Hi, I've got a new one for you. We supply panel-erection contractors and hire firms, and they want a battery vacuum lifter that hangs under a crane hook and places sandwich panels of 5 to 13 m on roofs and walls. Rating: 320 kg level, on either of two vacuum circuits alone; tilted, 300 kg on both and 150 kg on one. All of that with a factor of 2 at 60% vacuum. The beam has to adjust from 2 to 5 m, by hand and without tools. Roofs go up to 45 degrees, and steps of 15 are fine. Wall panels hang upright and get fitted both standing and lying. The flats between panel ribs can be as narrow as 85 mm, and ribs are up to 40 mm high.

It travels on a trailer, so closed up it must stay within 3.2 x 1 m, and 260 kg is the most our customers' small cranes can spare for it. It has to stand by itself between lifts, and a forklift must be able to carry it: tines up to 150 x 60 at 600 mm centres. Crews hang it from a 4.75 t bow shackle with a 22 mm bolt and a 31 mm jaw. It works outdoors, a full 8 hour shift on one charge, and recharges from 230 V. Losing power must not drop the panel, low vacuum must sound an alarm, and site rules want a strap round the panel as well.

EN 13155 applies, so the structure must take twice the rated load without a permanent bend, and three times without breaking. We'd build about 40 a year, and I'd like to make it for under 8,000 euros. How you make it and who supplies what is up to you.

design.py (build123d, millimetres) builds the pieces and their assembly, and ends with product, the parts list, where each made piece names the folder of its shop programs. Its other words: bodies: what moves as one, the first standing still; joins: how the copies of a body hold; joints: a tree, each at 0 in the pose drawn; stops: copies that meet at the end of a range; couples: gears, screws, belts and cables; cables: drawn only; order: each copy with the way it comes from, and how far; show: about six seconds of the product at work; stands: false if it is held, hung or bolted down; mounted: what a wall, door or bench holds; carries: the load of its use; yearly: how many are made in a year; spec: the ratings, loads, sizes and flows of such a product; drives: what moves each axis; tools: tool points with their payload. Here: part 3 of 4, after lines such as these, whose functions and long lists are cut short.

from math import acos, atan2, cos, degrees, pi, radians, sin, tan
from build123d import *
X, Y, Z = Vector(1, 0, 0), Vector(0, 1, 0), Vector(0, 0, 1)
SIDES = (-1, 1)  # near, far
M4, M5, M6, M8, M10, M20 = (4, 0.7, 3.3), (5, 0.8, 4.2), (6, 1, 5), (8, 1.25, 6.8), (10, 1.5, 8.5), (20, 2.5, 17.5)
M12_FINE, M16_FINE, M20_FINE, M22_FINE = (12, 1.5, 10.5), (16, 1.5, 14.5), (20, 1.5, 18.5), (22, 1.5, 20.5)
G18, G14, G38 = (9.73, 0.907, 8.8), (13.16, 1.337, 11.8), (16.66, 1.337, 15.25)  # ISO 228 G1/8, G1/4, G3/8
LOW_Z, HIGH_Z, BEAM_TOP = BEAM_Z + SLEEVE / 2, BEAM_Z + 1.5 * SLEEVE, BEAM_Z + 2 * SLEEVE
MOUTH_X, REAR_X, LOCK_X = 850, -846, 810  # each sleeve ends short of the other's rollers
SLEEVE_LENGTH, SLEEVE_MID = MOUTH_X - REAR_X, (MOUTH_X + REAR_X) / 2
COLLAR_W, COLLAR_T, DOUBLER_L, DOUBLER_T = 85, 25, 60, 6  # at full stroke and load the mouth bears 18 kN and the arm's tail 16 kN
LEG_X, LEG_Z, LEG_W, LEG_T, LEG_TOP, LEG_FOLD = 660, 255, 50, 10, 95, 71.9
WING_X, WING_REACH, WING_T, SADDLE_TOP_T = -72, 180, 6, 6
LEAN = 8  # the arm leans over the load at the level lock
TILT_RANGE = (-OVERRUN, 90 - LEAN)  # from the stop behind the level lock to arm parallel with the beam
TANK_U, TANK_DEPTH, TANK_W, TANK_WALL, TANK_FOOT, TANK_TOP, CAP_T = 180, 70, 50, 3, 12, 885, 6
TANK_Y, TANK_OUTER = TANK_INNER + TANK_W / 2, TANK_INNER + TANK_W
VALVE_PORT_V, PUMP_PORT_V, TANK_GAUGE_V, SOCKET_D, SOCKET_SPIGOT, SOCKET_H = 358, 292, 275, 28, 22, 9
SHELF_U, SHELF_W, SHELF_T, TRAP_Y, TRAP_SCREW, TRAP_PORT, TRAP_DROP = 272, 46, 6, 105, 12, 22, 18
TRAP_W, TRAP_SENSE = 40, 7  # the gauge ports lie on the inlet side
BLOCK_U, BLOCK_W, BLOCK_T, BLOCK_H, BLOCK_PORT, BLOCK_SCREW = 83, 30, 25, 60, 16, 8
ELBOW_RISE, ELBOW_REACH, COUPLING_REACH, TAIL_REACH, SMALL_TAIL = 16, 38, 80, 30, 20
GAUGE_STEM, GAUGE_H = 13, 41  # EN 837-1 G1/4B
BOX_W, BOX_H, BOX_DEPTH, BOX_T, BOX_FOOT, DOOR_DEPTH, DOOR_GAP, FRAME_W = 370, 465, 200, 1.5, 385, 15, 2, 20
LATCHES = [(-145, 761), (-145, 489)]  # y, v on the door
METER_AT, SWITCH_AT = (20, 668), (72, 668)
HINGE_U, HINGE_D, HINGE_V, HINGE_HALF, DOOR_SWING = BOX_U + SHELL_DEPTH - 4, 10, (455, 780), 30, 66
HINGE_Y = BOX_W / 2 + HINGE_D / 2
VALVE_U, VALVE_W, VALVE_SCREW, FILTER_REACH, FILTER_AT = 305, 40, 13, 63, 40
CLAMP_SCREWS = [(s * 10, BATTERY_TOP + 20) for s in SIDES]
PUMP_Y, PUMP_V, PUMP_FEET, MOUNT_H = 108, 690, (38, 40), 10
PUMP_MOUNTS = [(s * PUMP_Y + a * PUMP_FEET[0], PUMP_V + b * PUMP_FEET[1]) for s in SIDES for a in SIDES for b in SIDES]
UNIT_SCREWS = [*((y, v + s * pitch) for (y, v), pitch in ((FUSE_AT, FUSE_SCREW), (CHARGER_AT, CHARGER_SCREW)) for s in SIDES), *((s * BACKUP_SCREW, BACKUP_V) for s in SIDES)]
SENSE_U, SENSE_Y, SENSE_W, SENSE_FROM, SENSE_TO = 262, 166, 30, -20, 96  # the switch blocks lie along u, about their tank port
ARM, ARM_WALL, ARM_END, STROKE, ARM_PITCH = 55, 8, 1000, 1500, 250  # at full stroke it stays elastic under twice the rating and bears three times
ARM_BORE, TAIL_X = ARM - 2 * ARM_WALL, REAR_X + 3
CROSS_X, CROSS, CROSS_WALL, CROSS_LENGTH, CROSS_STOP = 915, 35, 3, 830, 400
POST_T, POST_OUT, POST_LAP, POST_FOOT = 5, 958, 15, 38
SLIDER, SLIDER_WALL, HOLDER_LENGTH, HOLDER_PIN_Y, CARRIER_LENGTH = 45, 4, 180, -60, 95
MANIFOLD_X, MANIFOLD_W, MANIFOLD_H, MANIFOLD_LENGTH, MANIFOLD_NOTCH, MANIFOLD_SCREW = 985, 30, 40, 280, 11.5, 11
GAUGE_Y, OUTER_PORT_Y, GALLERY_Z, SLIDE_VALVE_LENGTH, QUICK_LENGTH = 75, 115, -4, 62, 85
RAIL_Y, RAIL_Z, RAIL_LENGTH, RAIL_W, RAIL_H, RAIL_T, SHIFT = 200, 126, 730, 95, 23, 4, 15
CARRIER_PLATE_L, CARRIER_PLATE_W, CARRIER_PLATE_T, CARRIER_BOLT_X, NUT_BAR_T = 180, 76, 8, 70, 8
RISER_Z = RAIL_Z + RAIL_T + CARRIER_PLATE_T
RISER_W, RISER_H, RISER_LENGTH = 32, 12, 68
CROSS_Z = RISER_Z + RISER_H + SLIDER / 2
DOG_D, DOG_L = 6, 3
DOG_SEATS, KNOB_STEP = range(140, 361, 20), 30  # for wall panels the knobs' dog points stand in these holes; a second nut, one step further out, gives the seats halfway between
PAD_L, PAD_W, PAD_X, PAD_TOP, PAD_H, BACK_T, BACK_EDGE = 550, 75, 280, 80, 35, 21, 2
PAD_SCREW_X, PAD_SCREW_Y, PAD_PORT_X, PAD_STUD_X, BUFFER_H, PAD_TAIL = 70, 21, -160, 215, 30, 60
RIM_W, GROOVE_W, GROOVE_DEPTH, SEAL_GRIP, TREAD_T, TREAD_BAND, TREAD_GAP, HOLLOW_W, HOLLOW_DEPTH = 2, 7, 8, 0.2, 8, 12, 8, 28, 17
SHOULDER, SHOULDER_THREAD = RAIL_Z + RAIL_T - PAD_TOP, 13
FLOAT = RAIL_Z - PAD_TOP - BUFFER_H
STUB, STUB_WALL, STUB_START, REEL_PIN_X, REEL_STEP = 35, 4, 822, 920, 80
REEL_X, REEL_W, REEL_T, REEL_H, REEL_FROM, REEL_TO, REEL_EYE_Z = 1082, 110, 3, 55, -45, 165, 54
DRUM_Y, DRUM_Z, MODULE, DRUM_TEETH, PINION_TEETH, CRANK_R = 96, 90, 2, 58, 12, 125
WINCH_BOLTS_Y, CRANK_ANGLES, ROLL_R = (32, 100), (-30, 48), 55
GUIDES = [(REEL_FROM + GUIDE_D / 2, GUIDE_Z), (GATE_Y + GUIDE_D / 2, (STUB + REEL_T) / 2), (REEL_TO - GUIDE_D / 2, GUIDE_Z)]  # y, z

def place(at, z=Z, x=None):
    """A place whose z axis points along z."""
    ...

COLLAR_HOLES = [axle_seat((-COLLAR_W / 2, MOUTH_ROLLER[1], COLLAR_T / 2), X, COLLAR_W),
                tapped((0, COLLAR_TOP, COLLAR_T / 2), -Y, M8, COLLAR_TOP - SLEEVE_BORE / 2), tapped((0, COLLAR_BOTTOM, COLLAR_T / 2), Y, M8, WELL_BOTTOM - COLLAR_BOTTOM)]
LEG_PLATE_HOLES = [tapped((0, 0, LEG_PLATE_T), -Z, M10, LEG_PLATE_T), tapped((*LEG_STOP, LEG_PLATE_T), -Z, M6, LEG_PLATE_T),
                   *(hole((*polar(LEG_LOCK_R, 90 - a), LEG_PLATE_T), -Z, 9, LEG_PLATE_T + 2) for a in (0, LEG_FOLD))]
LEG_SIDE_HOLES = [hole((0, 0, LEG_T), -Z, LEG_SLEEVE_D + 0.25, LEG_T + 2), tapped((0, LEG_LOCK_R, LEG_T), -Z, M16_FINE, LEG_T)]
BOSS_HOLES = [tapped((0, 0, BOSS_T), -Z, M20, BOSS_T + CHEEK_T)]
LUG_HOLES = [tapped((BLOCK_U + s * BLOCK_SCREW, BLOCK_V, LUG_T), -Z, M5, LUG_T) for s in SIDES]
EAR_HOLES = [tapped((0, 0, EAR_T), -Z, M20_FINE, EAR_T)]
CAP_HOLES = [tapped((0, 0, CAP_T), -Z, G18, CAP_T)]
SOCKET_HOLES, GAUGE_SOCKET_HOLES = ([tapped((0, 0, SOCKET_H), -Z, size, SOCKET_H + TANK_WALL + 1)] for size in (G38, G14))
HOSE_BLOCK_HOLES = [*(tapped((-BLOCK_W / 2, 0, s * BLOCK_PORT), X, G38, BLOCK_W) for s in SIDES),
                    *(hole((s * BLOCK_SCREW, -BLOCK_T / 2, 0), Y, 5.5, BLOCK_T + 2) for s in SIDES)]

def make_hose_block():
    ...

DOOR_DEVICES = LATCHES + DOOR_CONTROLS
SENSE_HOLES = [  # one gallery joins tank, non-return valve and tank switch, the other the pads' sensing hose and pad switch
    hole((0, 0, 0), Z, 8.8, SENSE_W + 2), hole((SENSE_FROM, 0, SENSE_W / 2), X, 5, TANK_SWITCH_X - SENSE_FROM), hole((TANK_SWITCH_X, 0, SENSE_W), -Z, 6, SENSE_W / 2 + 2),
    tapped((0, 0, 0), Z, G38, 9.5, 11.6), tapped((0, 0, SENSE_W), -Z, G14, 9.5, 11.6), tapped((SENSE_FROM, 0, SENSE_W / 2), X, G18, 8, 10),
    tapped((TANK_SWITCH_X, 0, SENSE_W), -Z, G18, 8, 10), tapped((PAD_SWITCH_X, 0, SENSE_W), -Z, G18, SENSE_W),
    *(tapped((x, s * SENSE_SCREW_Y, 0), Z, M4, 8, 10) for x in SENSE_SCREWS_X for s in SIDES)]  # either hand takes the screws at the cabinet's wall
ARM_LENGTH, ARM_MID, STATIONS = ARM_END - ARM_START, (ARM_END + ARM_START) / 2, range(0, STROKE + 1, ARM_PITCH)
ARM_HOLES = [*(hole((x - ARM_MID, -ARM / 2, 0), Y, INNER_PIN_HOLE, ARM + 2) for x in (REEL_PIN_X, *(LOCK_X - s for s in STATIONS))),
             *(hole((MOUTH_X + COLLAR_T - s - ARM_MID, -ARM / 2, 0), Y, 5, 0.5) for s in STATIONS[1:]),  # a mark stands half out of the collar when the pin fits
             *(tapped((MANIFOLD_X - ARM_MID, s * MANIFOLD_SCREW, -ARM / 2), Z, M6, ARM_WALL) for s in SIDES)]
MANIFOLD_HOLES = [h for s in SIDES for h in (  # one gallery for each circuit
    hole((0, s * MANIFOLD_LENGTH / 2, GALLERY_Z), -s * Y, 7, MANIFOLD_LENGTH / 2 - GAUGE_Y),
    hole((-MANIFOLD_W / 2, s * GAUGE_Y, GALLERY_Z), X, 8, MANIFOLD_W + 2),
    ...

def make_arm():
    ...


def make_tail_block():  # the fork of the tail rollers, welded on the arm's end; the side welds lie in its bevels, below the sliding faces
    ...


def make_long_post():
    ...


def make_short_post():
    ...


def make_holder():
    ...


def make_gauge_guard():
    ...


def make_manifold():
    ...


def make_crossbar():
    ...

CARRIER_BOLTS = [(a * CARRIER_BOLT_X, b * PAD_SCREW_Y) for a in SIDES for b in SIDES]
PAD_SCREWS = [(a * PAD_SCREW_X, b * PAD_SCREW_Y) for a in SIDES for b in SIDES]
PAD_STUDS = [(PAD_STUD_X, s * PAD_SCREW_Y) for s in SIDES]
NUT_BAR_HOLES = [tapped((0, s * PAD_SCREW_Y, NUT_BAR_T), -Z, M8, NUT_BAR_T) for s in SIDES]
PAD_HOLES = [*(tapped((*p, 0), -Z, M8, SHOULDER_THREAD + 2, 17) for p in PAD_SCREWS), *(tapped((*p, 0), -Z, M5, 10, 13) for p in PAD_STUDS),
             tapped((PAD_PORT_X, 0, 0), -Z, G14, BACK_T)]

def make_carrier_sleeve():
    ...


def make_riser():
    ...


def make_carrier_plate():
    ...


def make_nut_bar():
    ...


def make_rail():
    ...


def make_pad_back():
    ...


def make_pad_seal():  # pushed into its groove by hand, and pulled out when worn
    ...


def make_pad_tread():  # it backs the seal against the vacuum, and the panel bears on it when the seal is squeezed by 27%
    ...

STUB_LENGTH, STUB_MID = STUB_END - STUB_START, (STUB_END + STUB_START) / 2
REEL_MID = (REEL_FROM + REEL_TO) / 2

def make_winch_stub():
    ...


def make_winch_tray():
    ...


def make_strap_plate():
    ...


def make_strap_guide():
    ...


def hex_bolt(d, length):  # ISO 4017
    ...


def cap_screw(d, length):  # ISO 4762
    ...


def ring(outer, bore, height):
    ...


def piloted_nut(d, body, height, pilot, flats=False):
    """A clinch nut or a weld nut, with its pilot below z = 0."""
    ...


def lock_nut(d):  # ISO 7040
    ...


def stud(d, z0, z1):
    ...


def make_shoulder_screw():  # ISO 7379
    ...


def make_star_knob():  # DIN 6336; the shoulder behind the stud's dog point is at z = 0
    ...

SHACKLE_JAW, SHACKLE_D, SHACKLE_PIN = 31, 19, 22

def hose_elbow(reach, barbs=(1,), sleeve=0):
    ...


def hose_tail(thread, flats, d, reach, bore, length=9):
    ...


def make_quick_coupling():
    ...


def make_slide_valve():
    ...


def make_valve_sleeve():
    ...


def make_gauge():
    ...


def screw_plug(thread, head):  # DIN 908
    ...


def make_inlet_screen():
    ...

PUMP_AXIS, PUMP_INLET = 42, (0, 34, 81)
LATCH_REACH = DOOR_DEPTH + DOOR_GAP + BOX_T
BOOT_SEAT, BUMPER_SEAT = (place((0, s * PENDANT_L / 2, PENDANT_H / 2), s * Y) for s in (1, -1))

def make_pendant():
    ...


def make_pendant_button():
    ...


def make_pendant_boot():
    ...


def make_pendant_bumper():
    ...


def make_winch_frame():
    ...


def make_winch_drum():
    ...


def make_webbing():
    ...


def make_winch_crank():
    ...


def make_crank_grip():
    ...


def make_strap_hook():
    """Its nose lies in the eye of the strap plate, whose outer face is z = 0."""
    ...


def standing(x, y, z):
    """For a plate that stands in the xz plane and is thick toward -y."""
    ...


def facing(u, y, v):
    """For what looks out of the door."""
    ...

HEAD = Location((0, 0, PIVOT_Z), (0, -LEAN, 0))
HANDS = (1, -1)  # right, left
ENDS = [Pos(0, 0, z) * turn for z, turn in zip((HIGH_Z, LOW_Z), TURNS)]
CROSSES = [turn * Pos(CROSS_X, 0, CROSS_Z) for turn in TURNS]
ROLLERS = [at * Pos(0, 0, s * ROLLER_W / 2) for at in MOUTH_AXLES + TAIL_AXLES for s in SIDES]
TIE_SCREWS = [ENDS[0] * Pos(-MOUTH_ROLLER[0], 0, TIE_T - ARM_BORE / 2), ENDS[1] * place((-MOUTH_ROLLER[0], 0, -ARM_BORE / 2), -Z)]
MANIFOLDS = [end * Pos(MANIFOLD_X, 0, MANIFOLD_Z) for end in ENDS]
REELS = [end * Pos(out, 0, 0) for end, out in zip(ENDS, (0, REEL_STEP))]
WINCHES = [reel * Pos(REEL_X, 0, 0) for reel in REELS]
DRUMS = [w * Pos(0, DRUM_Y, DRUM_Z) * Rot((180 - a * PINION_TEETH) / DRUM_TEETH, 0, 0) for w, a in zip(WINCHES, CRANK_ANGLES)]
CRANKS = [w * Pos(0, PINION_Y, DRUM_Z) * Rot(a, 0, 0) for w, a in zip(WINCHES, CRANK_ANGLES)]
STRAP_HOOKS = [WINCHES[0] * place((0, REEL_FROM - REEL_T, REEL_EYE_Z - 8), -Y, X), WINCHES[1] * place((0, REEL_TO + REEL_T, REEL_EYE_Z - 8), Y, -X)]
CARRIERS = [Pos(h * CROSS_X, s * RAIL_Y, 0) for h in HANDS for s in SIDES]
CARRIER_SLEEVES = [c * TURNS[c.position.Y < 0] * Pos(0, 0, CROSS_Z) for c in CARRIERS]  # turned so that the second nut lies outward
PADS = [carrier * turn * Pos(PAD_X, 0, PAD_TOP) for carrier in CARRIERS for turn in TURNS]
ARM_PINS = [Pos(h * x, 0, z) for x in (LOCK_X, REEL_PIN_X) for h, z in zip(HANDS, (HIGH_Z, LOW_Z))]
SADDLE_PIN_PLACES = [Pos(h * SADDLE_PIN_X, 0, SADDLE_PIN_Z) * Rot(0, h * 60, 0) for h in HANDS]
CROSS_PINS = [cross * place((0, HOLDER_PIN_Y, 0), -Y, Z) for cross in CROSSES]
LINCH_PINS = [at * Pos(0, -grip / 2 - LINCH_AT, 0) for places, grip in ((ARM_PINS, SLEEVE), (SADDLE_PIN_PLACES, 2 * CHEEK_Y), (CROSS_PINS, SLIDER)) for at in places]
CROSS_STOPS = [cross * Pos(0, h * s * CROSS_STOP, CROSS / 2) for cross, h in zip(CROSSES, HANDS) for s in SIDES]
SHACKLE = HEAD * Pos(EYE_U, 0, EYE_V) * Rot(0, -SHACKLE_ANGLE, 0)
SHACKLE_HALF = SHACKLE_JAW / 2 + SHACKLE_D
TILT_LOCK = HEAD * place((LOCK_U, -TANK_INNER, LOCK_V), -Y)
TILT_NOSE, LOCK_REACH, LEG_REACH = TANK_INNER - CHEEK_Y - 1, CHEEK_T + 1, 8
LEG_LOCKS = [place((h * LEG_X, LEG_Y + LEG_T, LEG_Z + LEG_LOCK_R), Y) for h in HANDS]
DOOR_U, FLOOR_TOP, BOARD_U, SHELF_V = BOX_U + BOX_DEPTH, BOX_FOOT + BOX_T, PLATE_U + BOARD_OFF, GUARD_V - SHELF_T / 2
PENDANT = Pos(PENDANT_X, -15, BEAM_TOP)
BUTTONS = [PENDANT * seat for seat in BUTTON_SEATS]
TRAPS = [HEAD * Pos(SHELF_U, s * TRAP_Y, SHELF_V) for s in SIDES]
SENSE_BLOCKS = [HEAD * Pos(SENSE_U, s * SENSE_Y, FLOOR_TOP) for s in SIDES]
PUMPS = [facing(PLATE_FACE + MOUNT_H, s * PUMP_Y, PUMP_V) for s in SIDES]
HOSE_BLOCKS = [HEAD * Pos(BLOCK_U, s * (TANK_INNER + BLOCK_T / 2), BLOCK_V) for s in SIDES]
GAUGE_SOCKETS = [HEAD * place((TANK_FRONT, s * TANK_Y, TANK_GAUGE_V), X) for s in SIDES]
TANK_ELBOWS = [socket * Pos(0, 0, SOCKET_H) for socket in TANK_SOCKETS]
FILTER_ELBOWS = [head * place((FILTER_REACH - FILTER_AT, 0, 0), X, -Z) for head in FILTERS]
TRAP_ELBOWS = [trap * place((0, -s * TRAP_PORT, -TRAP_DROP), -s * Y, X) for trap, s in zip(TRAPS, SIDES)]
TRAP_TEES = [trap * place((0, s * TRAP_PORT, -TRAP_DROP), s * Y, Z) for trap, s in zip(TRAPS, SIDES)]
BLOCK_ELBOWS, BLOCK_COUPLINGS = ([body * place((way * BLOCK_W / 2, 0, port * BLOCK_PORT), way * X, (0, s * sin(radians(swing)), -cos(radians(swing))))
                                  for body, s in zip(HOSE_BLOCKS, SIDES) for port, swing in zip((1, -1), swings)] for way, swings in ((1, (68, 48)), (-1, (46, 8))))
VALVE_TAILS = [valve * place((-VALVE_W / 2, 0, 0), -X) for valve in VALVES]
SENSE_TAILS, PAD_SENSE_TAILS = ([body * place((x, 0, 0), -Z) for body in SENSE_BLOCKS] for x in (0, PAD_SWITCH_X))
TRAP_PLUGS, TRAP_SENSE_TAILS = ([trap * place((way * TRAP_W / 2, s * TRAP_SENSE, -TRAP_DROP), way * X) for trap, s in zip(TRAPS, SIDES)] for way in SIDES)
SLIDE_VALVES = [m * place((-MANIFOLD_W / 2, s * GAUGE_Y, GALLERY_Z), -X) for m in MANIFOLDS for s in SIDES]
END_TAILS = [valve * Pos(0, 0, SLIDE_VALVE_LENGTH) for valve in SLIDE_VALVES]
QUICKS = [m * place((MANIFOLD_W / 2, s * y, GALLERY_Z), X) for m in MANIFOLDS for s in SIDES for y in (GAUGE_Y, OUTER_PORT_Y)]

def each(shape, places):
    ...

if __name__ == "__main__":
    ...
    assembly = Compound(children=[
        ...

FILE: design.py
        *each(cap_screw(5, 12), [trap * Pos(0, k * TRAP_SCREW, SHELF_T) for trap in TRAPS for k in SIDES]),  # Trap screw
        *each(make_gauge(), [*(socket * Pos(0, 0, SOCKET_H) for socket in GAUGE_SOCKETS), *(m * Pos(0, s * GAUGE_Y, MANIFOLD_H / 2) for m in MANIFOLDS for s in SIDES)]),  # Gauge
        *each(make_hose_block(), HOSE_BLOCKS),  # Hose block
        *each(cap_screw(5, 35), [body * place((k * BLOCK_SCREW, s * BLOCK_T / 2, 0), s * Y) for body, s in zip(HOSE_BLOCKS, SIDES) for k in SIDES]),  # Block screw
        *each(hose_elbow(ELBOW_REACH), TANK_ELBOWS + FILTER_ELBOWS + TRAP_ELBOWS + BLOCK_ELBOWS),  # Hose elbow
        *each(hose_elbow(ELBOW_REACH, SIDES), TRAP_TEES),  # Hose tee
        *each(hose_elbow(COUPLING_REACH, sleeve=26), BLOCK_COUPLINGS),  # Main coupling
        *each(hose_tail(G38, 19, 16, TAIL_REACH, 9), VALVE_TAILS + SENSE_TAILS + END_TAILS),  # Hose tail
        PENDANT * make_pendant(),  # Pendant-1
        PENDANT * BOOT_SEAT * make_pendant_boot(),  # Pendant boot-1
        PENDANT * BUMPER_SEAT * make_pendant_bumper(),  # Pendant bumper-1
        *each(button := make_pendant_button(), BUTTONS[::3]),  # Release button
        BUTTONS[1] * button,  # Safety button-1
        BUTTONS[2] * button,  # Grip button-1
        *each(make_arm(), [end * Pos(ARM_MID, 0, 0) for end in ENDS]),  # Arm
        *each(make_tail_block(), [end * Pos(TAIL_X, 0, 0) for end in ENDS]),  # Tail block
        *each(make_long_post(), [CROSSES[0] * standing(0, s * (ARM + POST_T) / 2 + POST_T / 2, 0) for s in SIDES]),  # Long post
        *each(make_short_post(), [CROSSES[1] * standing(0, s * (ARM + POST_T) / 2 + POST_T / 2, 0) for s in SIDES]),  # Short post
        *each(make_holder(), CROSSES),  # Holder
        *each(make_gauge_guard(), [end * Pos(MANIFOLD_X, 0, ARM / 2) for end in ENDS]),  # Gauge guard
        *each(make_manifold(), MANIFOLDS),  # Manifold
        *each(cap_screw(6, 35), [m * place((0, s * MANIFOLD_SCREW, -MANIFOLD_H / 2), -Z) for m in MANIFOLDS for s in SIDES]),  # Manifold screw
        *each(screw_plug(G18, 14), [*(m * place((0, s * MANIFOLD_LENGTH / 2, GALLERY_Z), s * Y) for m in MANIFOLDS for s in SIDES),
                                    *(HEAD * place((TANK_U, s * TANK_Y, TANK_FOOT - CAP_T), -Z) for s in SIDES),
                                    *(body * place((SENSE_FROM, 0, SENSE_W / 2), -X) for body in SENSE_BLOCKS), *TRAP_PLUGS]),  # Screw plug
        *each(make_slide_valve(), SLIDE_VALVES),  # Slide valve
        *each(make_valve_sleeve(), SLIDE_VALVES),  # Valve sleeve
        *each(make_quick_coupling(), QUICKS),  # Quick coupling
        *each(make_crossbar(), CROSSES),  # Crossbar
        *each(cap_screw(6, 12), CROSS_STOPS),  # Crossbar stop screw
        *each(lock_nut(6), [at * place((0, 0, -CROSS_WALL), -Z) for at in CROSS_STOPS]),  # Crossbar stop nut
        *each(piloted_nut(10, 17, 8, 12.4, flats=True), [at * Pos(0, y, SLIDER / 2) for at in CARRIER_SLEEVES for y in (0, KNOB_STEP)]),  # Knob weld nut
        *each(make_star_knob(), [c * Pos(0, 0, CROSS_Z + CROSS / 2) for c in CARRIERS]),  # Star knob
        *each(make_carrier_sleeve(), CARRIER_SLEEVES),  # Carrier sleeve
        *each(make_riser(), [c * Pos(0, 0, RISER_Z + RISER_H / 2) for c in CARRIERS]),  # Riser
        *each(make_carrier_plate(), [c * Pos(0, 0, RAIL_Z + RAIL_T) for c in CARRIERS]),  # Carrier plate
        *each(hex_bolt(8, 20), [c * Pos(*p, RISER_Z) for c in CARRIERS for p in CARRIER_BOLTS]),  # Rail bolt
        *each(make_nut_bar(), [c * Pos(k * CARRIER_BOLT_X, 0, RAIL_Z - NUT_BAR_T) for c in CARRIERS for k in SIDES]),  # Nut bar
        *each(make_rail(), [c * Pos(0, 0, RAIL_Z) for c in CARRIERS]),  # Rail
        *each(make_pad_back(), PADS),  # Pad back
        *each(make_pad_seal(), [pad * Pos(0, 0, GROOVE_DEPTH - BACK_T) for pad in PADS]),  # Pad seal
        *each(make_pad_tread(), [pad * Pos(0, 0, -BACK_T - TREAD_T) for pad in PADS]),  # Pad tread
        *each(make_inlet_screen(), [pad * Pos(PAD_PORT_X, 0, -BACK_T) for pad in PADS]),  # Inlet screen
        *each(hose_tail(G14, 17, 11, PAD_TAIL, 6), [pad * Pos(PAD_PORT_X, 0, 0) for pad in PADS]),  # Pad tail
        *each(stud(5, -30, 0), [pad * Pos(*p, 21) for pad in PADS for p in PAD_STUDS]),  # Pad stud
        *each(ring(25, 9.7, BUFFER_H), [pad * Pos(*p, 0) for pad in PADS for p in PAD_SCREWS]),  # Buffer
        *each(make_shoulder_screw(), [pad * Pos(*p, SHOULDER) for pad in PADS for p in PAD_SCREWS]),  # Shoulder screw
        *each(make_winch_stub(), [reel * Pos(STUB_MID, 0, 0) for reel in REELS]),  # Winch stub
        *each(make_winch_tray(), [w * Pos(0, REEL_MID, STUB / 2) for w in WINCHES]),  # Winch tray
        *each(make_strap_plate(), [w * standing(0, y, 0) for w in WINCHES for y in (REEL_FROM, REEL_TO + REEL_T)]),  # Strap plate
        *each(make_strap_guide(), [w * place((0, y, z), X) for w in WINCHES for y, z in GUIDES]),  # Strap guide
        *each(hex_bolt(8, 12), [w * place((0, y, STUB / 2), -Z) for w in WINCHES for y in WINCH_BOLTS_Y]),  # Winch bolt
        *each(make_winch_frame(), WINCHES),  # Winch frame
        *each(make_winch_drum(), DRUMS),  # Winch drum
        *each(make_webbing(), DRUMS),  # Webbing
        *each(make_winch_crank(), CRANKS),  # Winch crank
        *each(make_crank_grip(), CRANKS),  # Crank grip
        *each(make_strap_hook(), STRAP_HOOKS),  # Strap hook
    ])


# ---- The product

ZINC, BLUE, GREY, BLACK, NICKEL = "zinc steel", "#1d4a8c paint", "#c6c4bd paint", "black plastic", "chrome"
S235, S355, DC01, ALUMINIUM = "mild steel S235", "structural steel S355", "steel DC01", "aluminium 6061-T6"
PAYLOAD = 320  # kg, at the level lock, on either circuit alone
WALL_PAYLOAD = 300  # kg, at every other lock, where friction holds the panel: on both circuits, and half of it on one; each with a factor of 2 at 60% vacuum
LINCH_OUT, ARM_PIN_OUT, CHANGEOVER_DROP, CARRIER_WIDE = 34, 80, 260, 130
KNOB_ON_DOG = 360 * DOG_L / M10[1]  # between the holes the dog point clamps on the crossbar's face
KNOB_FREE = KNOB_ON_DOG + 180
CARRIER_RANGE = [HOLDER_LENGTH / 2 + CARRIER_LENGTH / 2 - RAIL_Y, CROSS_STOP - 10 / 2 - CARRIER_LENGTH / 2 - RAIL_Y]


def n(piece, *numbers):
    return [f"{piece}-{k}" for k in numbers or (1,)]


def some(piece, count, lot=0):
    """The copies of one lot, if the piece's copies come in lots of that count."""
    return n(piece, *range(lot * count + 1, (lot + 1) * count + 1))


def thread(size, male, start, end):
    ends = [[0, 0, p] if isinstance(p, (int, float)) else list(p) for p in (start, end)]
    return {"male": male, "d": size[0], "pitch": size[1], "from": ends[0], "to": ends[1]}

def cut_threads(holes):
    return [thread((h["tap"], h["pitch"]), False, h["at"], Vector(h["at"]) + Vector(h["along"]) * h["tap_depth"]) for h in holes if "tap" in h]


def made(name, material, finish, holes=()):
    threads = cut_threads(holes)
    return {name: {"folder": name.lower().replace(" ", "_"), "material": material, "finish": finish} | ({"threads": threads} if threads else {})}


def bought(name, what, finish=None, material=None, grams=None, *threads):
    facts = {"bought": what, "finish": finish, "material": material, "grams": grams, "threads": list(threads)}
    return {name: {key: value for key, value in facts.items() if value}}


NECK = thread(M22_FINE, True, 0, -16)
WINCH = "hand strap winch 450 kg with load brake, 50 mm webbing and hook"
PENDANT_NAME = "pendant station, 4 buttons, 12 V 3 A, IP65, with 150 N holding magnet"
SHACKLE_NAME = "bow shackle 4.75 t with safety bolt, EN 13889"
TILT_PLUNGER, LEG_PLUNGER = "spring index plunger 12 mm M20x1.5, hardened pin", "spring index plunger 8 mm M16x1.5, hardened pin"
ROLLER_NAME = "yoke-type track roller bearing NUTR 15, 15 x 35 x 19, static rating 16.8 kN"
SWITCH_NAME, LATCH_NAME, HINGE_NAME = "two-pole rotary main switch 12 V 32 A", "quarter-turn latch with double-bit key", "weld-on lift-off hinge 60 mm"
PUMP_NAME = "diaphragm vacuum pump with DC motor, 12 V 6 A, 3000 rpm, 3.5 m3/h"
VALVE_NAME = "bistable 3/2 solenoid vacuum valve G3/8, 12 V 0.8 A, with vent silencer"
FILTER_NAME, TRAP_NAME, SLIDE_VALVE_NAME = "vacuum filter G3/8 with swivel nipple", "water trap G3/8 with G1/8 gauge ports", "hand slide valve G3/8"

pieces = {}
for entry in (
    made("Sleeve", S355, ZINC), made("Mouth collar", S355, ZINC, COLLAR_HOLES), made("Sleeve doubler", S355, ZINC), made("Tail block", S355, ZINC),
    made("Mouth axle", "alloy steel 42CrMo4", ZINC), made("Tail axle", "alloy steel 42CrMo4", ZINC), made("Stop tie", S355, ZINC),
    made("Fork pocket", S355, ZINC), made("Pin bush", S355, ZINC), made("Hose hook", S235, ZINC), made("Hose cradle", S235, ZINC),
    made("Leg plate", S355, ZINC, LEG_PLATE_HOLES), made("Leg side", S355, ZINC, LEG_SIDE_HOLES), made("Foot", S355, ZINC), made("Gusset", S355, ZINC),
    made("Leg sleeve", "steel C45", ZINC), made("Sector", S355, ZINC), made("Cheek", S355, ZINC), made("Saddle top", S355, ZINC), made("Wing", S355, ZINC),
    made("Wing top", S355, ZINC), made("Pivot boss", S355, ZINC, BOSS_HOLES), made("Pivot sleeve", "alloy steel 42CrMo4", ZINC),
    made("Saddle pin", "alloy steel 42CrMo4", ZINC), made("Arm pin", "alloy steel 42CrMo4", ZINC), made("Crossbar pin", "alloy steel 42CrMo4", ZINC),
    made("Near upright", S355, BLUE), made("Far upright", S355, BLUE), made("Tank cap", S355, BLUE, CAP_HOLES), made("Tank lid", S355, BLUE), made("Tank socket", S355, BLUE, SOCKET_HOLES),
    made("Gauge socket", S355, BLUE, GAUGE_SOCKET_HOLES), made("Head tube", S355, BLUE), made("Stop bar", S355, BLUE), made("Pivot lug", S355, BLUE, LUG_HOLES), made("Pivot bush", "phosphor bronze", "bronze"),
    made("Lock ear", S355, BLUE, EAR_HOLES), made("Top plate", S355, BLUE), made("Lifting lug", S355, BLUE), made("Cabinet bearer", S235, BLUE),
    made("Guard", S235, BLUE), made("Guard brace", S235, BLUE), made("Trap shelf", S355, BLUE), made("Hose block", ALUMINIUM, "aluminium", HOSE_BLOCK_HOLES),
    made("Cabinet shell", DC01, GREY), made("Cabinet roof", DC01, GREY), made("Cabinet floor", DC01, GREY), made("Cabinet frame", DC01, GREY),
    made("Door", DC01, GREY), made("Mounting plate", "galvanised steel DX51D", ZINC),
    made("Battery clamp", "galvanised steel DX51D", ZINC), made("Switch block", ALUMINIUM, "aluminium", SENSE_HOLES), made("Relay board", "FR4", "green plastic"),
    made("Arm", S355, ZINC, ARM_HOLES), made("Long post", S355, ZINC), made("Short post", S355, ZINC), made("Holder", S355, ZINC), made("Gauge guard", S355, ZINC),
    made("Manifold", ALUMINIUM, "aluminium", MANIFOLD_HOLES), made("Crossbar", S355, ZINC), made("Carrier sleeve", S355, ZINC),
    made("Riser", S235, ZINC), made("Carrier plate", S355, ZINC), made("Nut bar", S355, ZINC, NUT_BAR_HOLES), made("Rail", S355, ZINC),
    made("Pad back", ALUMINIUM, "#15171b paint", PAD_HOLES), made("Pad seal", "foam", "black rubber"), made("Pad tread", "rubber EPDM", "black rubber"),
    made("Winch stub", S355, ZINC), made("Winch tray", S235, ZINC), made("Strap plate", S235, ZINC), made("Strap guide", S235, ZINC),
    # Screws without a lock washer or lock nut go in with medium thread locker; vacuum fittings have a seal ring
    bought("Leg washer", "wedge-lock washer DIN 25201 M10, wide", ZINC, "steel", 5), bought("Leg bolt", "ISO4017 M10x25"), bought("Leg stop screw", "ISO4762 M6x8"),
    bought("Pivot washer", "wedge-lock washer DIN 25201 M20, wide", ZINC, "steel", 21), bought("Pivot bolt", "ISO4017 M20x40"), bought("Cabinet bolt", "ISO4017 M8x16"),
    bought("Earth stud", "STUD M5x16"), bought("Earth nut", "ISO4032 M5"), bought("Valve gland", "GLAND M12"), bought("Pendant gland", "GLAND M16"),
    bought("Plate standoff", "STANDOFF M6x12"), bought("Plate screw", "ISO4762 M6x10"), bought("Clamp screw", "ISO4762 M5x8"), bought("Pump nut", "ISO7040 M5"),
    bought("Large clinch nut", "CLINCH M5"), bought("Small clinch nut", "CLINCH M4"), bought("Crossbar stop nut", "ISO7040 M6"),
    bought("Unit screw", "ISO4762 M4x8"), bought("Board standoff", "STANDOFF M3x12"), bought("Board screw", "ISO7045 M3x6"), bought("Trap screw", "ISO4762 M5x12"),
    bought("Block screw", "ISO4762 M5x35"), bought("Manifold screw", "ISO4762 M6x35"), bought("Tie screw", "ISO4762 M8x16"), bought("Crossbar stop screw", "ISO4762 M6x12"),
    bought("Rail bolt", "ISO4017 M8x20"), bought("Pad stud", "ROD M5x30"), bought("Winch bolt", "ISO4017 M8x12"),
    bought("Leg plunger body", LEG_PLUNGER, ZINC, "steel", 22, thread(M16_FINE, True, 0, -LEG_T)), bought("Leg plunger", LEG_PLUNGER, BLACK, "steel", 30),
    bought("Tilt plunger body", TILT_PLUNGER, "blackened steel", "steel", 80, thread(M20_FINE, True, 0, -TILT_NOSE)), bought("Tilt plunger", TILT_PLUNGER, BLACK, "steel", 70),
    bought("Roller hub", ROLLER_NAME, "steel", "steel", 28), bought("Roller ring", ROLLER_NAME, "steel", "steel", 72), bought("Pivot shim", "shim ring DIN 988 30 x 42 x 2", ZINC, "steel", 11),
    bought("Linch pin", "linch pin 4.5 mm with snap ring", ZINC, "steel", 12),
    bought("Shackle bow", SHACKLE_NAME, ZINC, "steel", 720), bought("Shackle bolt", SHACKLE_NAME, "#7fc241 paint", "steel", 360, thread((SHACKLE_PIN, 2.5), True, -2 * SHACKLE_HALF, -2 * SHACKLE_HALF - 26)),
    bought("Shackle nut", SHACKLE_NAME, "#7fc241 paint", "steel", 65, thread((SHACKLE_PIN, 2.5), False, 0, 16)),
    bought("Split pin", "split pin ISO 1234 4 x 32", ZINC, "steel", 4), bought("Earth washer", "serrated lock washer DIN 6798 M5", ZINC, "spring steel", 0.3),
    bought("Cabinet weld nut", "weld nut DIN 929 M8", GREY, S235, 6, thread(M8, False, -0.9, 6.5)), bought("Knob weld nut", "weld nut DIN 929 M10", ZINC, S235, 10, thread(M10, False, -0.9, 8)),
    bought("Door gasket", "self-adhesive EPDM foam strip 10 x 3", "black foam", "foam", 8),
    bought("Hinge pin half", HINGE_NAME, GREY, S235, 20), bought("Hinge socket half", HINGE_NAME, GREY, S235, 14),
    bought("Latch body", LATCH_NAME, BLACK, "PA6-GF30", 15, NECK),
    *(bought(name, LATCH_NAME, BLACK, "PA6-GF30", grams, thread(M4, False, -LATCH_REACH - 3, 7 - LATCH_REACH)) for name, grams in (("Latch key", 8), ("Latch spindle", 3))),
    bought("Latch cam", "cam for quarter-turn latch", ZINC, "steel", 13),
    bought("Red lamp", "LED pilot lamp 22 mm, red, 12 V 20 mA, lit from 6 V", "#d0202a plastic", "PC", 18, NECK), bought("Green lamp", "LED pilot lamp 22 mm, green, 12 V 20 mA", "#118a4e plastic", "PC", 18, NECK),
    bought("Charge indicator", "battery charge indicator 12 V 10 mA", BLACK, "ABS", 30, NECK),
    bought("Main switch", SWITCH_NAME, "#d8d8d4 plastic", "PA6", 70, NECK), bought("Switch knob", SWITCH_NAME, BLACK, "PA6", 12),
    bought("Mains inlet", "mains inlet 230 V 10 A with earth and spring cover, IP44", "#c6c4bd plastic", "PC", 60, NECK), bought("Horn", "panel horn 12 V 30 mA 95 dB, sounds from 6 V", "#77756f plastic", "ABS", 25, NECK),
    bought("Panel nut", "panel nut M22x1.5", BLACK, "PA6", 3, thread(M22_FINE, False, 0, 5)),
    bought("Vent plug", "breather M16x1.5 with insect mesh", "#77756f plastic", "PA6", 5, thread(M16_FINE, True, 0, -8)),  # lets out the pumps' exhaust
    bought("Small gland nut", "gland lock nut M12x1.5", BLACK, "PA6", 1, thread(M12_FINE, False, 0, 4)), bought("Large gland nut", "gland lock nut M16x1.5", BLACK, "PA6", 2, thread(M16_FINE, False, 0, 4)),
    bought("Battery", "sealed lead-acid battery 12 V 40 Ah", BLACK, "ABS", 12800), bought("Charger", "battery charger 230 V to 12 V 5 A, fused", BLACK, "aluminium", 600),
    bought("Main fuse", "fuse holder with blade fuse 32 V 20 A", BLACK, "PA6", 25), bought("Alarm battery", "battery box with slide lid and 9 V alkaline block", BLACK, "ABS", 70),
    bought("Pump", PUMP_NAME, "aluminium", "aluminium", 1800), bought("Pump rotor", PUMP_NAME, "steel", "steel", 500),
    bought("Rubber mount", "rubber-metal mount 15 x 10, M5 studs", "black rubber", "steel", 8, thread(M5, True, 0, -6), thread(M5, True, MOUNT_H, MOUNT_H + 10)),
    bought("Check valve", "non-return valve G1/4 with hose tail", "brass", "brass", 55, thread(G14, True, 0, -9)),
    *(bought(name, "adjustable vacuum switch G1/8, changeover contact 12 V 3 A", BLACK, "PA6", 70, thread(G18, True, 0, -7)) for name in ("Vacuum switch", "Pad switch")),
    bought("Sensing tail", "hose tail G1/8 for 3 mm bore", NICKEL, "brass", 10, thread(G18, True, 0, -7)),
    bought("Solenoid valve", VALVE_NAME, BLACK, "aluminium", 450,
           *(thread(G38, False, (s * VALVE_W / 2, 0, 0), (s * (VALVE_W / 2 - 11), 0, 0)) for s in SIDES),
           *(thread(M4, False, (s * VALVE_SCREW, 0, BOX_FOOT - VALVE_PORT_V), (s * VALVE_SCREW, 0, BOX_FOOT - VALVE_PORT_V - 10)) for s in SIDES)),
    bought("Valve plug", VALVE_NAME, "#9a9a96 plastic", "PA6", 25),
    bought("Filter head", FILTER_NAME, "#3f8fd0 plastic", "PP", 70, thread(G38, True, (-FILTER_AT, 0, 0), (-FILTER_AT - 9, 0, 0)),
           thread(G38, False, (FILTER_REACH - FILTER_AT, 0, 0), (FILTER_REACH - FILTER_AT - 11, 0, 0))), bought("Filter bowl", FILTER_NAME, "clear", "PA6", 12),
    bought("Trap head", TRAP_NAME, "aluminium", "aluminium", 130, *(thread(G38, False, (0, s * TRAP_PORT, -TRAP_DROP), (0, s * (TRAP_PORT - 11), -TRAP_DROP)) for s in SIDES),
           *(thread(G18, False, (s * TRAP_W / 2, -TRAP_SENSE, -TRAP_DROP), (s * (TRAP_W / 2 - 8), -TRAP_SENSE, -TRAP_DROP)) for s in SIDES),
           *(thread(M5, False, (0, s * TRAP_SCREW, 0), (0, s * TRAP_SCREW, -8)) for s in SIDES)), bought("Trap bowl", TRAP_NAME, "clear", "PA6", 25),
    bought("Gauge", "vacuum gauge EN 837-1 63 mm G1/4 back entry, 0 to -1 bar", "stainless steel", "stainless steel 304", 160, thread(G14, True, 0, -GAUGE_STEM)),
    bought("Hose elbow", "swivel hose elbow G3/8 for 9 mm bore", NICKEL, "brass", 70, thread(G38, True, 0, -9)), bought("Hose tee", "swivel hose tee G3/8 for 9 mm bore", NICKEL, "brass", 95, thread(G38, True, 0, -9)),
    bought("Main coupling", "swivel elbow quick coupling G3/8 with hose plug", NICKEL, "brass", 160, thread(G38, True, 0, -9)),
    bought("Hose tail", "hose tail G3/8 for 9 mm bore", NICKEL, "brass", 40, thread(G38, True, 0, -9)), bought("Pad tail", "long hose tail G1/4 for 6 mm bore", NICKEL, "brass", 45, thread(G14, True, 0, -9)),
    bought("Quick coupling", "quick coupling G1/4 with hose plug", NICKEL, "brass", 120, thread(G14, True, 0, -9)),
    bought("Slide valve", SLIDE_VALVE_NAME, NICKEL, "brass", 110, thread(G38, True, 0, -9), thread(G38, False, SLIDE_VALVE_LENGTH, SLIDE_VALVE_LENGTH - 11)),
    bought("Valve sleeve", SLIDE_VALVE_NAME, "#b5202c paint", "aluminium", 35),
    bought("Screw plug", "screw plug DIN 908 G1/8 with seal", NICKEL, "brass", 7, thread(G18, True, 0, -6)), bought("Inlet screen", "screw-in filter screen G1/4", "brass", "brass", 4, thread(G14, True, 0, 6)),
    bought("Pendant", PENDANT_NAME, "#e8b81c plastic", "PP", 650), bought("Pendant boot", PENDANT_NAME, "black rubber", "PP", 30), bought("Pendant bumper", PENDANT_NAME, BLACK, "PP", 5),
    bought("Release button", PENDANT_NAME, "#b5202c plastic", "PP", 5), bought("Safety button", PENDANT_NAME, BLACK, "PP", 5), bought("Grip button", PENDANT_NAME, "#118a4e plastic", "PP", 5),
    bought("Star knob", "star knob DIN 6336 50 mm with M10 dog-point stud", BLACK, "steel", 50, thread(M10, True, 0, 19)),
    bought("Shoulder screw", "shoulder screw ISO 7379 10 x 50, M8", ZINC, "steel", 44, thread(M8, True, -SHOULDER, -SHOULDER - SHOULDER_THREAD)),
    bought("Buffer", "hollow rubber buffer 25 x 30", "black rubber", "rubber NR", 14),
    bought("Winch frame", WINCH, ZINC, "steel", 900, *(thread(M8, False, (0, y, STUB / 2 + REEL_T), (0, y, STUB / 2 + REEL_T + 8)) for y in WINCH_BOLTS_Y)),
    bought("Winch drum", WINCH, ZINC, "steel", 950), bought("Webbing", WINCH, "#e6dfcc fabric", "polyester", 330), bought("Winch crank", WINCH, ZINC, "steel", 340),
    bought("Crank grip", WINCH, "#d0202a plastic", "PP", 30), bought("Strap hook", "flat strap hook for 50 mm webbing", "#c9b25a paint", "steel", 130),
):
    pieces |= entry
pieces["Split pin"]["set"] = True

END_NAMES, CORNERS = ("right", "left"), ("right near", "right far", "left near", "left far")
POSTS = (n("Long post", 1, 2), n("Short post", 1, 2))
SPINDLES = n("Latch key") + n("Latch spindle")
CLINCH_NUTS = some("Large clinch nut", len(PUMP_MOUNTS + CLAMP_SCREWS)) + some("Small clinch nut", len(UNIT_SCREWS))
UPRIGHTS = n("Near upright") + n("Far upright")
PENDANT_PARTS = [*n("Pendant"), *n("Pendant boot"), *n("Pendant bumper"), *n("Release button", 1, 2), *n("Safety button"), *n("Grip button")]
SHACKLE_PARTS = n("Shackle bow") + n("Shackle bolt") + n("Shackle nut") + n("Split pin")
ALONG, UP, OUT = (X, -X), Vector(-sin(radians(LEAN)), 0, cos(radians(LEAN))), Vector(cos(radians(LEAN)), 0, sin(radians(LEAN)))

bodies = {
    "head": n("Lifting lug"),
    "shackle": SHACKLE_PARTS,
    "door": [*n("Door"), *some("Hinge socket half", 2), *some("Latch body", 2), *some("Red lamp", 2), *some("Green lamp", 2), *n("Charge indicator"),
             *n("Main switch"), *some("Panel nut", len(DOOR_DEVICES)), *n("Earth stud", 2), *n("Earth washer", 2), *n("Earth nut", 2)],
    "switch knob": n("Switch knob"),
    "tilt plunger": n("Tilt plunger"),
    "saddle": [*n("Sector"), *n("Cheek"), *n("Saddle top"), *some("Wing", 4), *(c for p in ("Wing top", "Pivot boss", "Pivot shim", "Pivot sleeve", "Pivot washer", "Pivot bolt") for c in some(p, 2))],
    "beam": [*(c for p in ("Sleeve", "Mouth collar", "Fork pocket", "Pin bush", "Hose hook", "Leg stop screw", "Mouth axle", "Stop tie", "Tie screw") for c in some(p, 2)), *n("Sleeve doubler"), *n("Hose cradle"),
             *(c for p in ("Leg plate", "Leg sleeve", "Leg washer", "Leg bolt", "Roller hub") for c in some(p, 4)), *PENDANT_PARTS],
}
joins = []
joints = [
    {"name": "shackle", "type": "hinge", "on": "head", "moves": "shackle", "at": SHACKLE.position, "axis": -Y, "slack": True, "holds_by": "load"},
    {"name": "tilt lock", "type": "slide", "on": "head", "moves": "tilt plunger", "at": TILT_LOCK.position, "axis": -Y, "range": [0, LOCK_REACH + 1],
     "holds_by": ["Tilt plunger-1", "Tilt plunger body-1"]},
    {"name": "tilt", "type": "hinge", "on": "head", "moves": "saddle", "at": HEAD.position, "axis": Y, "range": TILT_RANGE, "after": {"tilt lock": LOCK_REACH + 1},
     "holds_by": ["Tilt plunger-1", "Sector-1"]},
    # For wall panels the crane lifts the unpinned saddle off the beam and sets its wings down on it, a quarter turn round; no piece guides this
    {"name": "changeover", "type": "turn-slide", "on": "saddle", "moves": "beam", "at": [WING_X / 2, WING_X / 2, BEAM_TOP], "axis": -Z,
     "range": {"slide": [0, CHANGEOVER_DROP], "turn": [-90, 0]}, "comes_out": True, "holds_by": ["Saddle pin-1", "Pin bush-1"],
     "after": {"right saddle pin": 100, "left saddle pin": 100, "changeover.slide": CHANGEOVER_DROP}},
    {"name": "door", "type": "hinge", "on": "head", "moves": "door", "at": (HEAD * Pos(HINGE_U, HINGE_Y, HINGE_V[0])).position, "axis": UP, "range": [0, DOOR_SWING],
     "after": {"upper latch": 90, "lower latch": 90}, "holds_by": ["Latch cam-1", "Cabinet frame-1"], "lifts_off": True},
    {"name": "main switch", "type": "hinge", "on": "door", "moves": "switch knob", "at": facing(DOOR_U, *SWITCH_AT).position, "axis": OUT, "range": [0, 90],
     "holds_by": ["Switch knob-1", "Main switch-1"]},
]
stops = [{"joint": "tilt", "at": at, "between": ["Stop bar-1", "Sector-1"]} for at in TILT_RANGE] + [{"joint": "door", "at": DOOR_SWING, "between": ["Door-1", "Guard-1"]}]
couples = []


def joint(name, kind, on, copies, at, axis, span=None, **more):
    """A joint, with the body of the same name that it moves."""
    bodies[name] = copies
    joints.append({"name": name, "type": kind, "on": on, "moves": name, "at": at, "axis": axis} | ({"range": span} if span else {}) | more)


def stop(name, at, a, b):
    stops.append({"joint": name, "at": at, "between": [a, b]})


def weld(first, others):  # MIG fillets, the cabinet TIG; the beads are not drawn
    joins.extend([first, other, "weld"] for other in others)


for k, (name, spindle, at) in enumerate(zip(("upper latch", "lower latch"), SPINDLES, LATCHES), 1):
    joint(name, "hinge", "door", [spindle, *n("Latch cam", k), *n("Unit screw", k + 10)], facing(DOOR_U, *at).position, OUT, [0, 90], holds_by=[spindle, f"Latch body-{k}"])

# The pumps have the only motors; every other axis is set by hand
drives = []
for k, (circuit, pump) in enumerate(zip("AB", PUMPS), 1):
    joint(f"pump {circuit}", "hinge", "head", n("Pump rotor", k), (pump * Pos(0, 0, PUMP_AXIS)).position, UP)
    drives.append({"joint": f"pump {circuit}", "by": [f"Pump-{k}", f"Pump rotor-{k}"], "rated": 0.16, "peak": 0.5, "speed": 3000 * 6})

for e, (end, h) in enumerate(zip(END_NAMES, HANDS)):
    k = e + 1
    saddle_pin, arm_pin = SADDLE_PIN_PLACES[e].position, ARM_PINS[e].position
    joint(f"{end} saddle pin", "slide", "saddle", n("Saddle pin", k), saddle_pin, Y, [0, 100], comes_out=True, holds_by=[f"Saddle pin-{k}", f"Linch pin-{k + 4}"])
    joint(f"{end} saddle linch pin", "slide", "saddle", n("Linch pin", k + 4), LINCH_PINS[e + 4].position, Plane(LINCH_PINS[e + 4]).z_dir, [0, LINCH_OUT], loose=True)
    joint(f"{end} arm pin", "slide", "beam", n("Arm pin", k), arm_pin, Y, [0, ARM_PIN_OUT], comes_out=True, holds_by=[f"Arm pin-{k}", f"Linch pin-{k}"])
    joint(f"{end} arm linch pin", "slide", "beam", n("Linch pin", k), LINCH_PINS[e].position, Z, [0, LINCH_OUT], loose=True)
    joint(f"{end} telescope", "slide", "beam",
          [*POSTS[e], *(c for p in ("Arm", "Tail block", "Tail axle", "Holder", "Gauge guard", "Manifold") for c in n(p, k)),
           *(c for p in ("Manifold screw", "Screw plug", "Slide valve", "Valve sleeve") for c in some(p, 2, e)),
           *some("Quick coupling", 4, e), *some("Hose tail", 2, e + 2), *some("Gauge", 2, e + 1), *some("Roller hub", 2, e + 2)],
          arm_pin, ALONG[e], [0, STROKE], after={f"{end} arm pin": ARM_PIN_OUT}, holds_by=[f"Arm pin-{k}", f"Arm-{k}"])
    stop(f"{end} telescope", 0, POSTS[e][0], f"Mouth collar-{k}")
    stop(f"{end} telescope", STROKE, f"Tail block-{k}", f"Stop tie-{k}")
    for where, on, first in (("mouth", "beam", 2 * e), ("tail", f"{end} telescope", 2 * e + 4)):
        for i in (0, 1):
            joint(f"{end} {where} roller {i + 1}", "hinge", on, n("Roller ring", first + i + 1), ROLLERS[first + i].position, Y)
    joins += [[f"Mouth axle-{k}", f"Mouth collar-{k}", "press"], [f"Tail axle-{k}", f"Tail block-{k}", "press"]]
    joint(f"{end} crossbar pin", "slide", f"{end} telescope", n("Crossbar pin", k), CROSS_PINS[e].position, -ALONG[e], [0, 58], comes_out=True,
          holds_by=[f"Crossbar pin-{k}", f"Linch pin-{k + 6}"])
    joint(f"{end} crossbar linch pin", "slide", f"{end} telescope", n("Linch pin", k + 6), LINCH_PINS[e + 6].position, Plane(LINCH_PINS[e + 6]).z_dir, [0, LINCH_OUT], loose=True)
    joint(f"{end} crossbar", "slide", f"{end} telescope", n("Crossbar", k) + some("Crossbar stop screw", 2, e) + some("Crossbar stop nut", 2, e), CROSSES[e].position, Y,
          [CARRIER_RANGE[0], -CARRIER_RANGE[0]], after={f"{end} crossbar pin": 58}, holds_by=[f"Crossbar pin-{k}", f"Crossbar-{k}"])  # unpinned only to be taken off
    for i, s in enumerate(SIDES):
        stop(f"{end} crossbar", s * CARRIER_RANGE[0], f"Carrier sleeve-{2 * e + i + 1}", f"Holder-{k}")
    joint(f"{end} leg", "hinge", "beam", [*some("Leg side", 2, e), *n("Foot", k), *some("Gusset", 2, e), *n("Leg plunger body", k)], [h * LEG_X, 0, LEG_Z], h * Y, [0, LEG_FOLD],
          after={f"{end} {side} {part}": value for part, value in (("knob", KNOB_FREE), ("carrier", CARRIER_WIDE)) for side in ("near", "far")} | {f"{end} leg lock": LEG_REACH + 1},
          holds_by=[f"Leg plunger-{k}", f"Leg plate-{2 * k}"])  # at any beam length it folds between the pad rows when they are set wide; they may then go back in
    stop(f"{end} leg", 0, f"Leg side-{2 * k}", f"Leg stop screw-{k}")
    stop(f"{end} leg", LEG_FOLD, f"Foot-{k}", "Sleeve-2")
    joint(f"{end} leg lock", "slide", f"{end} leg", n("Leg plunger", k), LEG_LOCKS[e].position, Y, [0, LEG_REACH + 1], holds_by=[f"Leg plunger-{k}", f"Leg plunger body-{k}"])
    winch_pin = ARM_PINS[e + 2].position
    joint(f"{end} winch pin", "slide", f"{end} telescope", n("Arm pin", k + 2), winch_pin, Y, [0, ARM_PIN_OUT], comes_out=True, holds_by=[f"Arm pin-{k + 2}", f"Linch pin-{k + 2}"])
    joint(f"{end} winch linch pin", "slide", f"{end} telescope", n("Linch pin", k + 2), LINCH_PINS[e + 2].position, Z, [0, LINCH_OUT], loose=True)
    joint(f"{end} winch", "slide", f"{end} telescope",
          [*(c for p in ("Winch stub", "Winch tray", "Winch frame", "Strap hook") for c in n(p, k)), *some("Strap plate", 2, e), *some("Strap guide", 3, e), *some("Winch bolt", 2, e)],
          winch_pin, ALONG[e], [0, ARM_END - STUB_START - e * REEL_STEP], comes_out=True, after={f"{end} winch pin": ARM_PIN_OUT}, holds_by=[f"Arm pin-{k + 2}", f"Winch stub-{k}"])
    joint(f"{end} crank", "hinge", f"{end} winch", n("Winch crank", k) + n("Crank grip", k), CRANKS[e].position, ALONG[e], holds_by=[f"Winch crank-{k}", f"Winch frame-{k}"])
    joint(f"{end} drum", "hinge", f"{end} winch", n("Winch drum", k) + n("Webbing", k), DRUMS[e].position, ALONG[e])
    couples.append({"follows": f"{end} drum", "drive": f"{end} crank", "ratio": -PINION_TEETH / DRUM_TEETH, "between": [f"Winch drum-{k}", f"Winch crank-{k}"]})
    weld("Sleeve-2", n("Fork pocket", k) + n("Pin bush", k))
    weld("Sleeve-1", n("Hose hook", k))
    for c in (1, 2):
        weld(f"Sleeve-{c}", some("Leg plate", 2, e))
        weld(f"Leg side-{2 * e + c}", n("Foot", k) + n("Gusset", 2 * e + c))
    weld(f"Sleeve-{k}", n("Mouth collar", k))
    weld(f"Foot-{k}", some("Gusset", 2, e))
    weld(f"Arm-{k}", POSTS[e] + n("Gauge guard", k) + n("Tail block", k))
    weld(f"Holder-{k}", POSTS[e])
    weld(f"Winch tray-{k}", n("Winch stub", k) + some("Strap plate", 2, e) + n("Strap guide", 3 * e + 2))
    for i in (0, 1):
        weld(f"Strap plate-{2 * e + i + 1}", n("Strap guide", 3 * e + 2 * i + 1))
    joins.append([f"Strap hook-{k}", f"Strap plate-{1 + 3 * e}", "linked"])  # an open hook, parked in the eye with the strap wound tight

for c, corner in enumerate(CORNERS):
    k, e, at = c + 1, c // 2, CARRIERS[c].position
    joint(f"{corner} carrier", "slide", f"{END_NAMES[e]} crossbar",
          [*(p for name in ("Carrier sleeve", "Riser", "Carrier plate") for p in n(name, k)), *some("Knob weld nut", 2, c), *some("Rail bolt", 4, c), *some("Nut bar", 2, c)],
          at + Z * CROSS_Z, SIDES[c % 2] * Y, CARRIER_RANGE, after={f"{corner} knob": KNOB_FREE}, holds_by=[f"Star knob-{k}", f"Crossbar-{e + 1}"])
    stop(f"{corner} carrier", CARRIER_RANGE[0], f"Carrier sleeve-{k}", f"Holder-{e + 1}")
    stop(f"{corner} carrier", CARRIER_RANGE[1], f"Carrier sleeve-{k}", f"Crossbar stop screw-{k}")
    joint(f"{corner} knob", "screw", f"{corner} carrier", n("Star knob", k), at + Z * CROSS_Z, Z, [0, 9 * 360], pitch=M10[1], comes_out=True)
    joint(f"{corner} rail", "slide", f"{corner} carrier", n("Rail", k), at + Z * RAIL_Z, X, [-SHIFT, SHIFT], holds_by=[f"Carrier plate-{k}", f"Rail-{k}"])
    for s in SIDES:
        stop(f"{corner} rail", s * SHIFT, f"Rail-{k}", f"Rail bolt-{4 * c + 1}")
    weld(f"Riser-{k}", n("Carrier sleeve", k) + n("Carrier plate", k))
    weld(f"Carrier sleeve-{k}", some("Knob weld nut", 2, c))

for p, pad in enumerate(PADS):
    k = p + 1
    joint(f"pad {k}", "slide", f"{CORNERS[p // 2]} rail",
          [*(c for name in ("Pad back", "Pad seal", "Pad tread", "Inlet screen", "Pad tail") for c in n(name, k)), *some("Pad stud", 2, p), *some("Buffer", 4, p), *some("Shoulder screw", 4, p)],
          pad.position, Z, [0, FLOAT], holds_by="load")
    stop(f"pad {k}", 0, f"Shoulder screw-{4 * k}", f"Rail-{p // 2 + 1}")
    stop(f"pad {k}", FLOAT, f"Buffer-{4 * k}", f"Rail-{p // 2 + 1}")
    joins += [[f"Pad seal-{k}", f"Pad back-{k}", "press"], [f"Pad tread-{k}", f"Pad back-{k}", "glue"],
              *([buffer, screw, "press"] for buffer, screw in zip(some("Buffer", 4, p), some("Shoulder screw", 4, p)))]  # pushed on by hand

weld("Sleeve-1", n("Sleeve", 2) + n("Sleeve doubler"))
weld("Fork pocket-2", n("Hose cradle"))
for i, (cheek, tube) in enumerate(zip(n("Sector") + n("Cheek"), UPRIGHTS)):
    weld(cheek, [*n("Saddle top"), *some("Wing", 2, i), *n("Wing top", i + 1), *n("Pivot boss", i + 1)])
    weld(f"Wing top-{i + 1}", some("Wing", 2, i))
    weld(tube, [*n("Tank cap", i + 1), *n("Tank lid", i + 1), *n("Tank socket", i + 1, i + 3), *n("Gauge socket", i + 1), *n("Pivot lug", i + 1), *n("Head tube"), *n("Stop bar"), *n("Top plate"),
                *some("Cabinet bearer", 2), *n("Trap shelf")])
    joins.append([f"Pivot bush-{i + 1}", f"Pivot lug-{i + 1}", "press"])
weld("Near upright-1", n("Lock ear"))
weld("Top plate-1", n("Head tube") + n("Lifting lug") + n("Guard"))
weld("Guard brace-1", n("Guard") + n("Trap shelf"))
weld("Cabinet shell-1", [*n("Cabinet roof"), *n("Cabinet floor"), *n("Cabinet frame"), *some("Cabinet weld nut", 4), *some("Hinge pin half", 2)])
weld("Cabinet frame-1", n("Cabinet roof") + n("Cabinet floor"))
weld("Door-1", some("Hinge socket half", 2))
joins += [["Door gasket-1", "Cabinet frame-1", "glue"], ["Pendant-1", "Sleeve-1", "magnet"], *([c, "Cabinet shell-1", "press"] for c in some("Plate standoff", 4) + n("Earth stud")),
          ["Earth stud-2", "Door-1", "press"], *([c, "Mounting plate-1", "press"] for c in some("Board standoff", 4) + CLINCH_NUTS)]


# Order of assembly

def put(copies, way=None, travel=60):
    return {"put": copies} | ({"from": way, "travel": travel} if way else {})


def threaded_in(copies, *moves):
    return {"put": copies, "path": list(moves)}


def group(name, *steps):
    return {"group": name, "steps": list(steps)}


def rollers(lot, way):
    """The two track rollers of one axle."""
    return [put([hub, tyre], way, 50) for hub, tyre in zip(some("Roller hub", 2, lot), some("Roller ring", 2, lot))]


def screwed(copy, at, travel=30):
    """A fitting that goes in along its own thread."""
    return put(copy, Plane(at).z_dir, travel)


order = [put(n("Sleeve", 2)), put(n("Sleeve", 1), Z), put(some("Fork pocket", 2) + some("Pin bush", 2), -Z), put(some("Hose hook", 2) + n("Sleeve doubler"), Z), put(n("Hose cradle"), Z),
         *(put(n("Mouth collar", e + 1), way) for e, way in enumerate(ALONG)),
         *(put(n("Leg plate", i + 1, i + 3), s * Y) for i, s in enumerate(SIDES)), put(some("Leg stop screw", 2), Y)]
for e, end in enumerate(END_NAMES):
    order += [group(f"{end} leg", put(n("Foot", e + 1)), put(some("Leg side", 2, e), Z), put(some("Gusset", 2, e), Z)), put([f"@{end} leg"], -Z, 140)]
for i, s in enumerate(SIDES):
    order += [put(n(name, i + 1, i + 3), s * Y) for name in ("Leg sleeve", "Leg washer", "Leg bolt")]
order += [put(n("Leg plunger body", k) + n("Leg plunger", k), Y) for k in (1, 2)]

for e, end in enumerate(END_NAMES):
    k, way = e + 1, ALONG[e]
    across = Z.cross(way)
    order += [
        group(f"{end} arm", put(n("Arm", k)), *(put([plate], s * across) for plate, s in zip(POSTS[e], SIDES)), put(n("Holder", k), across, 160),
              put(n("Tail block", k), -way), put(n("Gauge guard", k), Z), threaded_in(n("Stop tie", k), Z * 15, way * (ARM_END + MOUTH_X + 2 * COLLAR_T)), *rollers(e + 2, Z), put(n("Tail axle", k), Y)),
        *rollers(e, way), put(n("Mouth axle", k), Y, 90),
        put([f"@{end} arm"], way, SLEEVE_LENGTH + 3 * COLLAR_T), screwed(n("Tie screw", k), TIE_SCREWS[e]), put(n("Arm pin", k), Y, 100), put(n("Linch pin", k), Z, 40),
        group(f"{end} manifold", put(n("Manifold", k)), *(put(n("Screw plug", 2 * e + i + 1), s * across) for i, s in enumerate(SIDES)), put(some("Quick coupling", 4, e), way),
              *(put(n("Slide valve", c) + n("Valve sleeve", c), -way) for c in (2 * k - 1, 2 * k)), put(some("Hose tail", 2, e + 2), -way), put(some("Gauge", 2, e + 1), Z)),
        put([f"@{end} manifold"], way, 170), put(some("Manifold screw", 2, e), -Z),
        put(n("Crossbar", k), -Y, CROSS_LENGTH / 2 + HOLDER_LENGTH), put(n("Crossbar pin", k), -way), screwed(n("Linch pin", k + 6), LINCH_PINS[e + 6], 45)]

for c, corner in enumerate(CORNERS):
    k = c + 1
    order += [group(f"pad {p + 1}", put(n("Pad back", p + 1)), put(n("Inlet screen", p + 1), -Z), put(n("Pad tread", p + 1) + n("Pad seal", p + 1), -Z),
                    put(n("Pad tail", p + 1) + some("Pad stud", 2, p) + some("Buffer", 4, p), Z)) for p in (2 * c, 2 * c + 1)]
    order += [
        group(f"{corner} carrier", put(n("Carrier plate", k)), put(n("Riser", k), Z), put(n("Carrier sleeve", k), Z), put(some("Knob weld nut", 2, c), Z)),
        group(f"{corner} rail", put(n("Rail", k)), put([f"@{corner} carrier"], Z), put(some("Nut bar", 2, c), -Z), put(some("Rail bolt", 4, c), Z),
              *(step for p in (2 * c, 2 * c + 1) for step in (put([f"@pad {p + 1}"], -Z), put(some("Shoulder screw", 4, p), Z, 80)))),
        put([f"@{corner} rail"], SIDES[c % 2] * Y, 280), put(n("Crossbar stop nut", k), SIDES[c % 2] * Y, 30),
        put(n("Star knob", k) + n("Crossbar stop screw", k), Z, 30)]

for e, end in enumerate(END_NAMES):
    k = e + 1
    order += [
        group(f"{end} winch", put(n("Winch tray", k)), put(n("Winch stub", k), -Z), *(put(n("Strap plate", 2 * e + i + 1), s * Z.cross(ALONG[e])) for i, s in enumerate(SIDES)),
              put(some("Strap guide", 3, e), -Z, 70), put([c for name in ("Winch frame", "Winch drum", "Webbing", "Winch crank", "Crank grip") for c in n(name, k)], Z, 100), put(some("Winch bolt", 2, e), -Z),
              threaded_in(n("Strap hook", k), Z * 10, -Y * 13, Z * 130)),
        put([f"@{end} winch"], ALONG[e], 220), put(n("Arm pin", k + 2), Y, 100), put(n("Linch pin", k + 2), Z, 40)]

order += [
    group("saddle", put(n("Saddle top")), put(n("Sector"), -Y), put(n("Cheek"), Y),
          *(put(copies, s * Y) for i, s in enumerate(SIDES) for copies in (n("Pivot boss", i + 1), some("Wing", 2, i), n("Wing top", i + 1)))),
    put(["@saddle"], Z, 200), put(some("Saddle pin", 2), Y, 110), *(screwed(n("Linch pin", k + 1), LINCH_PINS[k], 45) for k in (4, 5)),
    *(group(tube, put([tube]), put(n("Tank cap", i + 1), -UP), put(n("Tank lid", i + 1), UP), put(n("Tank socket", i + 1, i + 3), s * Y), put(n("Gauge socket", i + 1), OUT), put(n("Pivot lug", i + 1), -s * Y),
            *([put(n("Lock ear"), Y)] if s < 0 else [])) for i, (tube, s) in enumerate(zip(UPRIGHTS, SIDES))),
    group("head", put([f"@{UPRIGHTS[0]}"]), put(n("Head tube") + n("Stop bar"), Y), put([f"@{UPRIGHTS[1]}"], Y), put(n("Top plate"), UP), put(n("Lifting lug"), UP),
          put(some("Cabinet bearer", 2) + n("Trap shelf"), OUT), put(n("Guard brace"), OUT), put(n("Guard"), OUT),
          *(put(n("Pivot bush", i + 1), -s * Y, 30) for i, s in enumerate(SIDES))),
    put(["@head"], Z, 330), put(some("Pivot shim", 2), -Z), *(put(n(name, i + 1), s * Y) for i, s in enumerate(SIDES) for name in ("Pivot sleeve", "Pivot washer", "Pivot bolt")),
    put(n("Tilt plunger body") + n("Tilt plunger"), -Y),
    group("plate", put(n("Mounting plate")), put(some("Board standoff", 4) + CLINCH_NUTS, -OUT, 20), put(n("Relay board"), OUT), put(some("Board screw", 4) + some("Rubber mount", 8), OUT),
          *(put(n("Pump", k) + n("Pump rotor", k), OUT) for k in (1, 2)), put(n("Main fuse") + n("Alarm battery"), OUT),
          put(some("Pump nut", 8) + n("Unit screw", 1, 2, 5, 6), OUT, 120)),
    group("door", put(n("Door")), put(some("Hinge socket half", 2), Y), put(n("Earth stud", 2), OUT), put(n("Earth washer", 2), -OUT), put(n("Earth nut", 2), -OUT),
          *(put([*n("Latch body", k), spindle], OUT) for k, spindle in enumerate(SPINDLES, 1)), put(some("Red lamp", 2) + some("Green lamp", 2) + n("Charge indicator"), OUT),
          put(n("Main switch") + n("Switch knob"), OUT), put(some("Panel nut", len(DOOR_DEVICES)), -OUT), put(some("Latch cam", 2), -OUT), put(n("Unit screw", 11, 12), -OUT)),
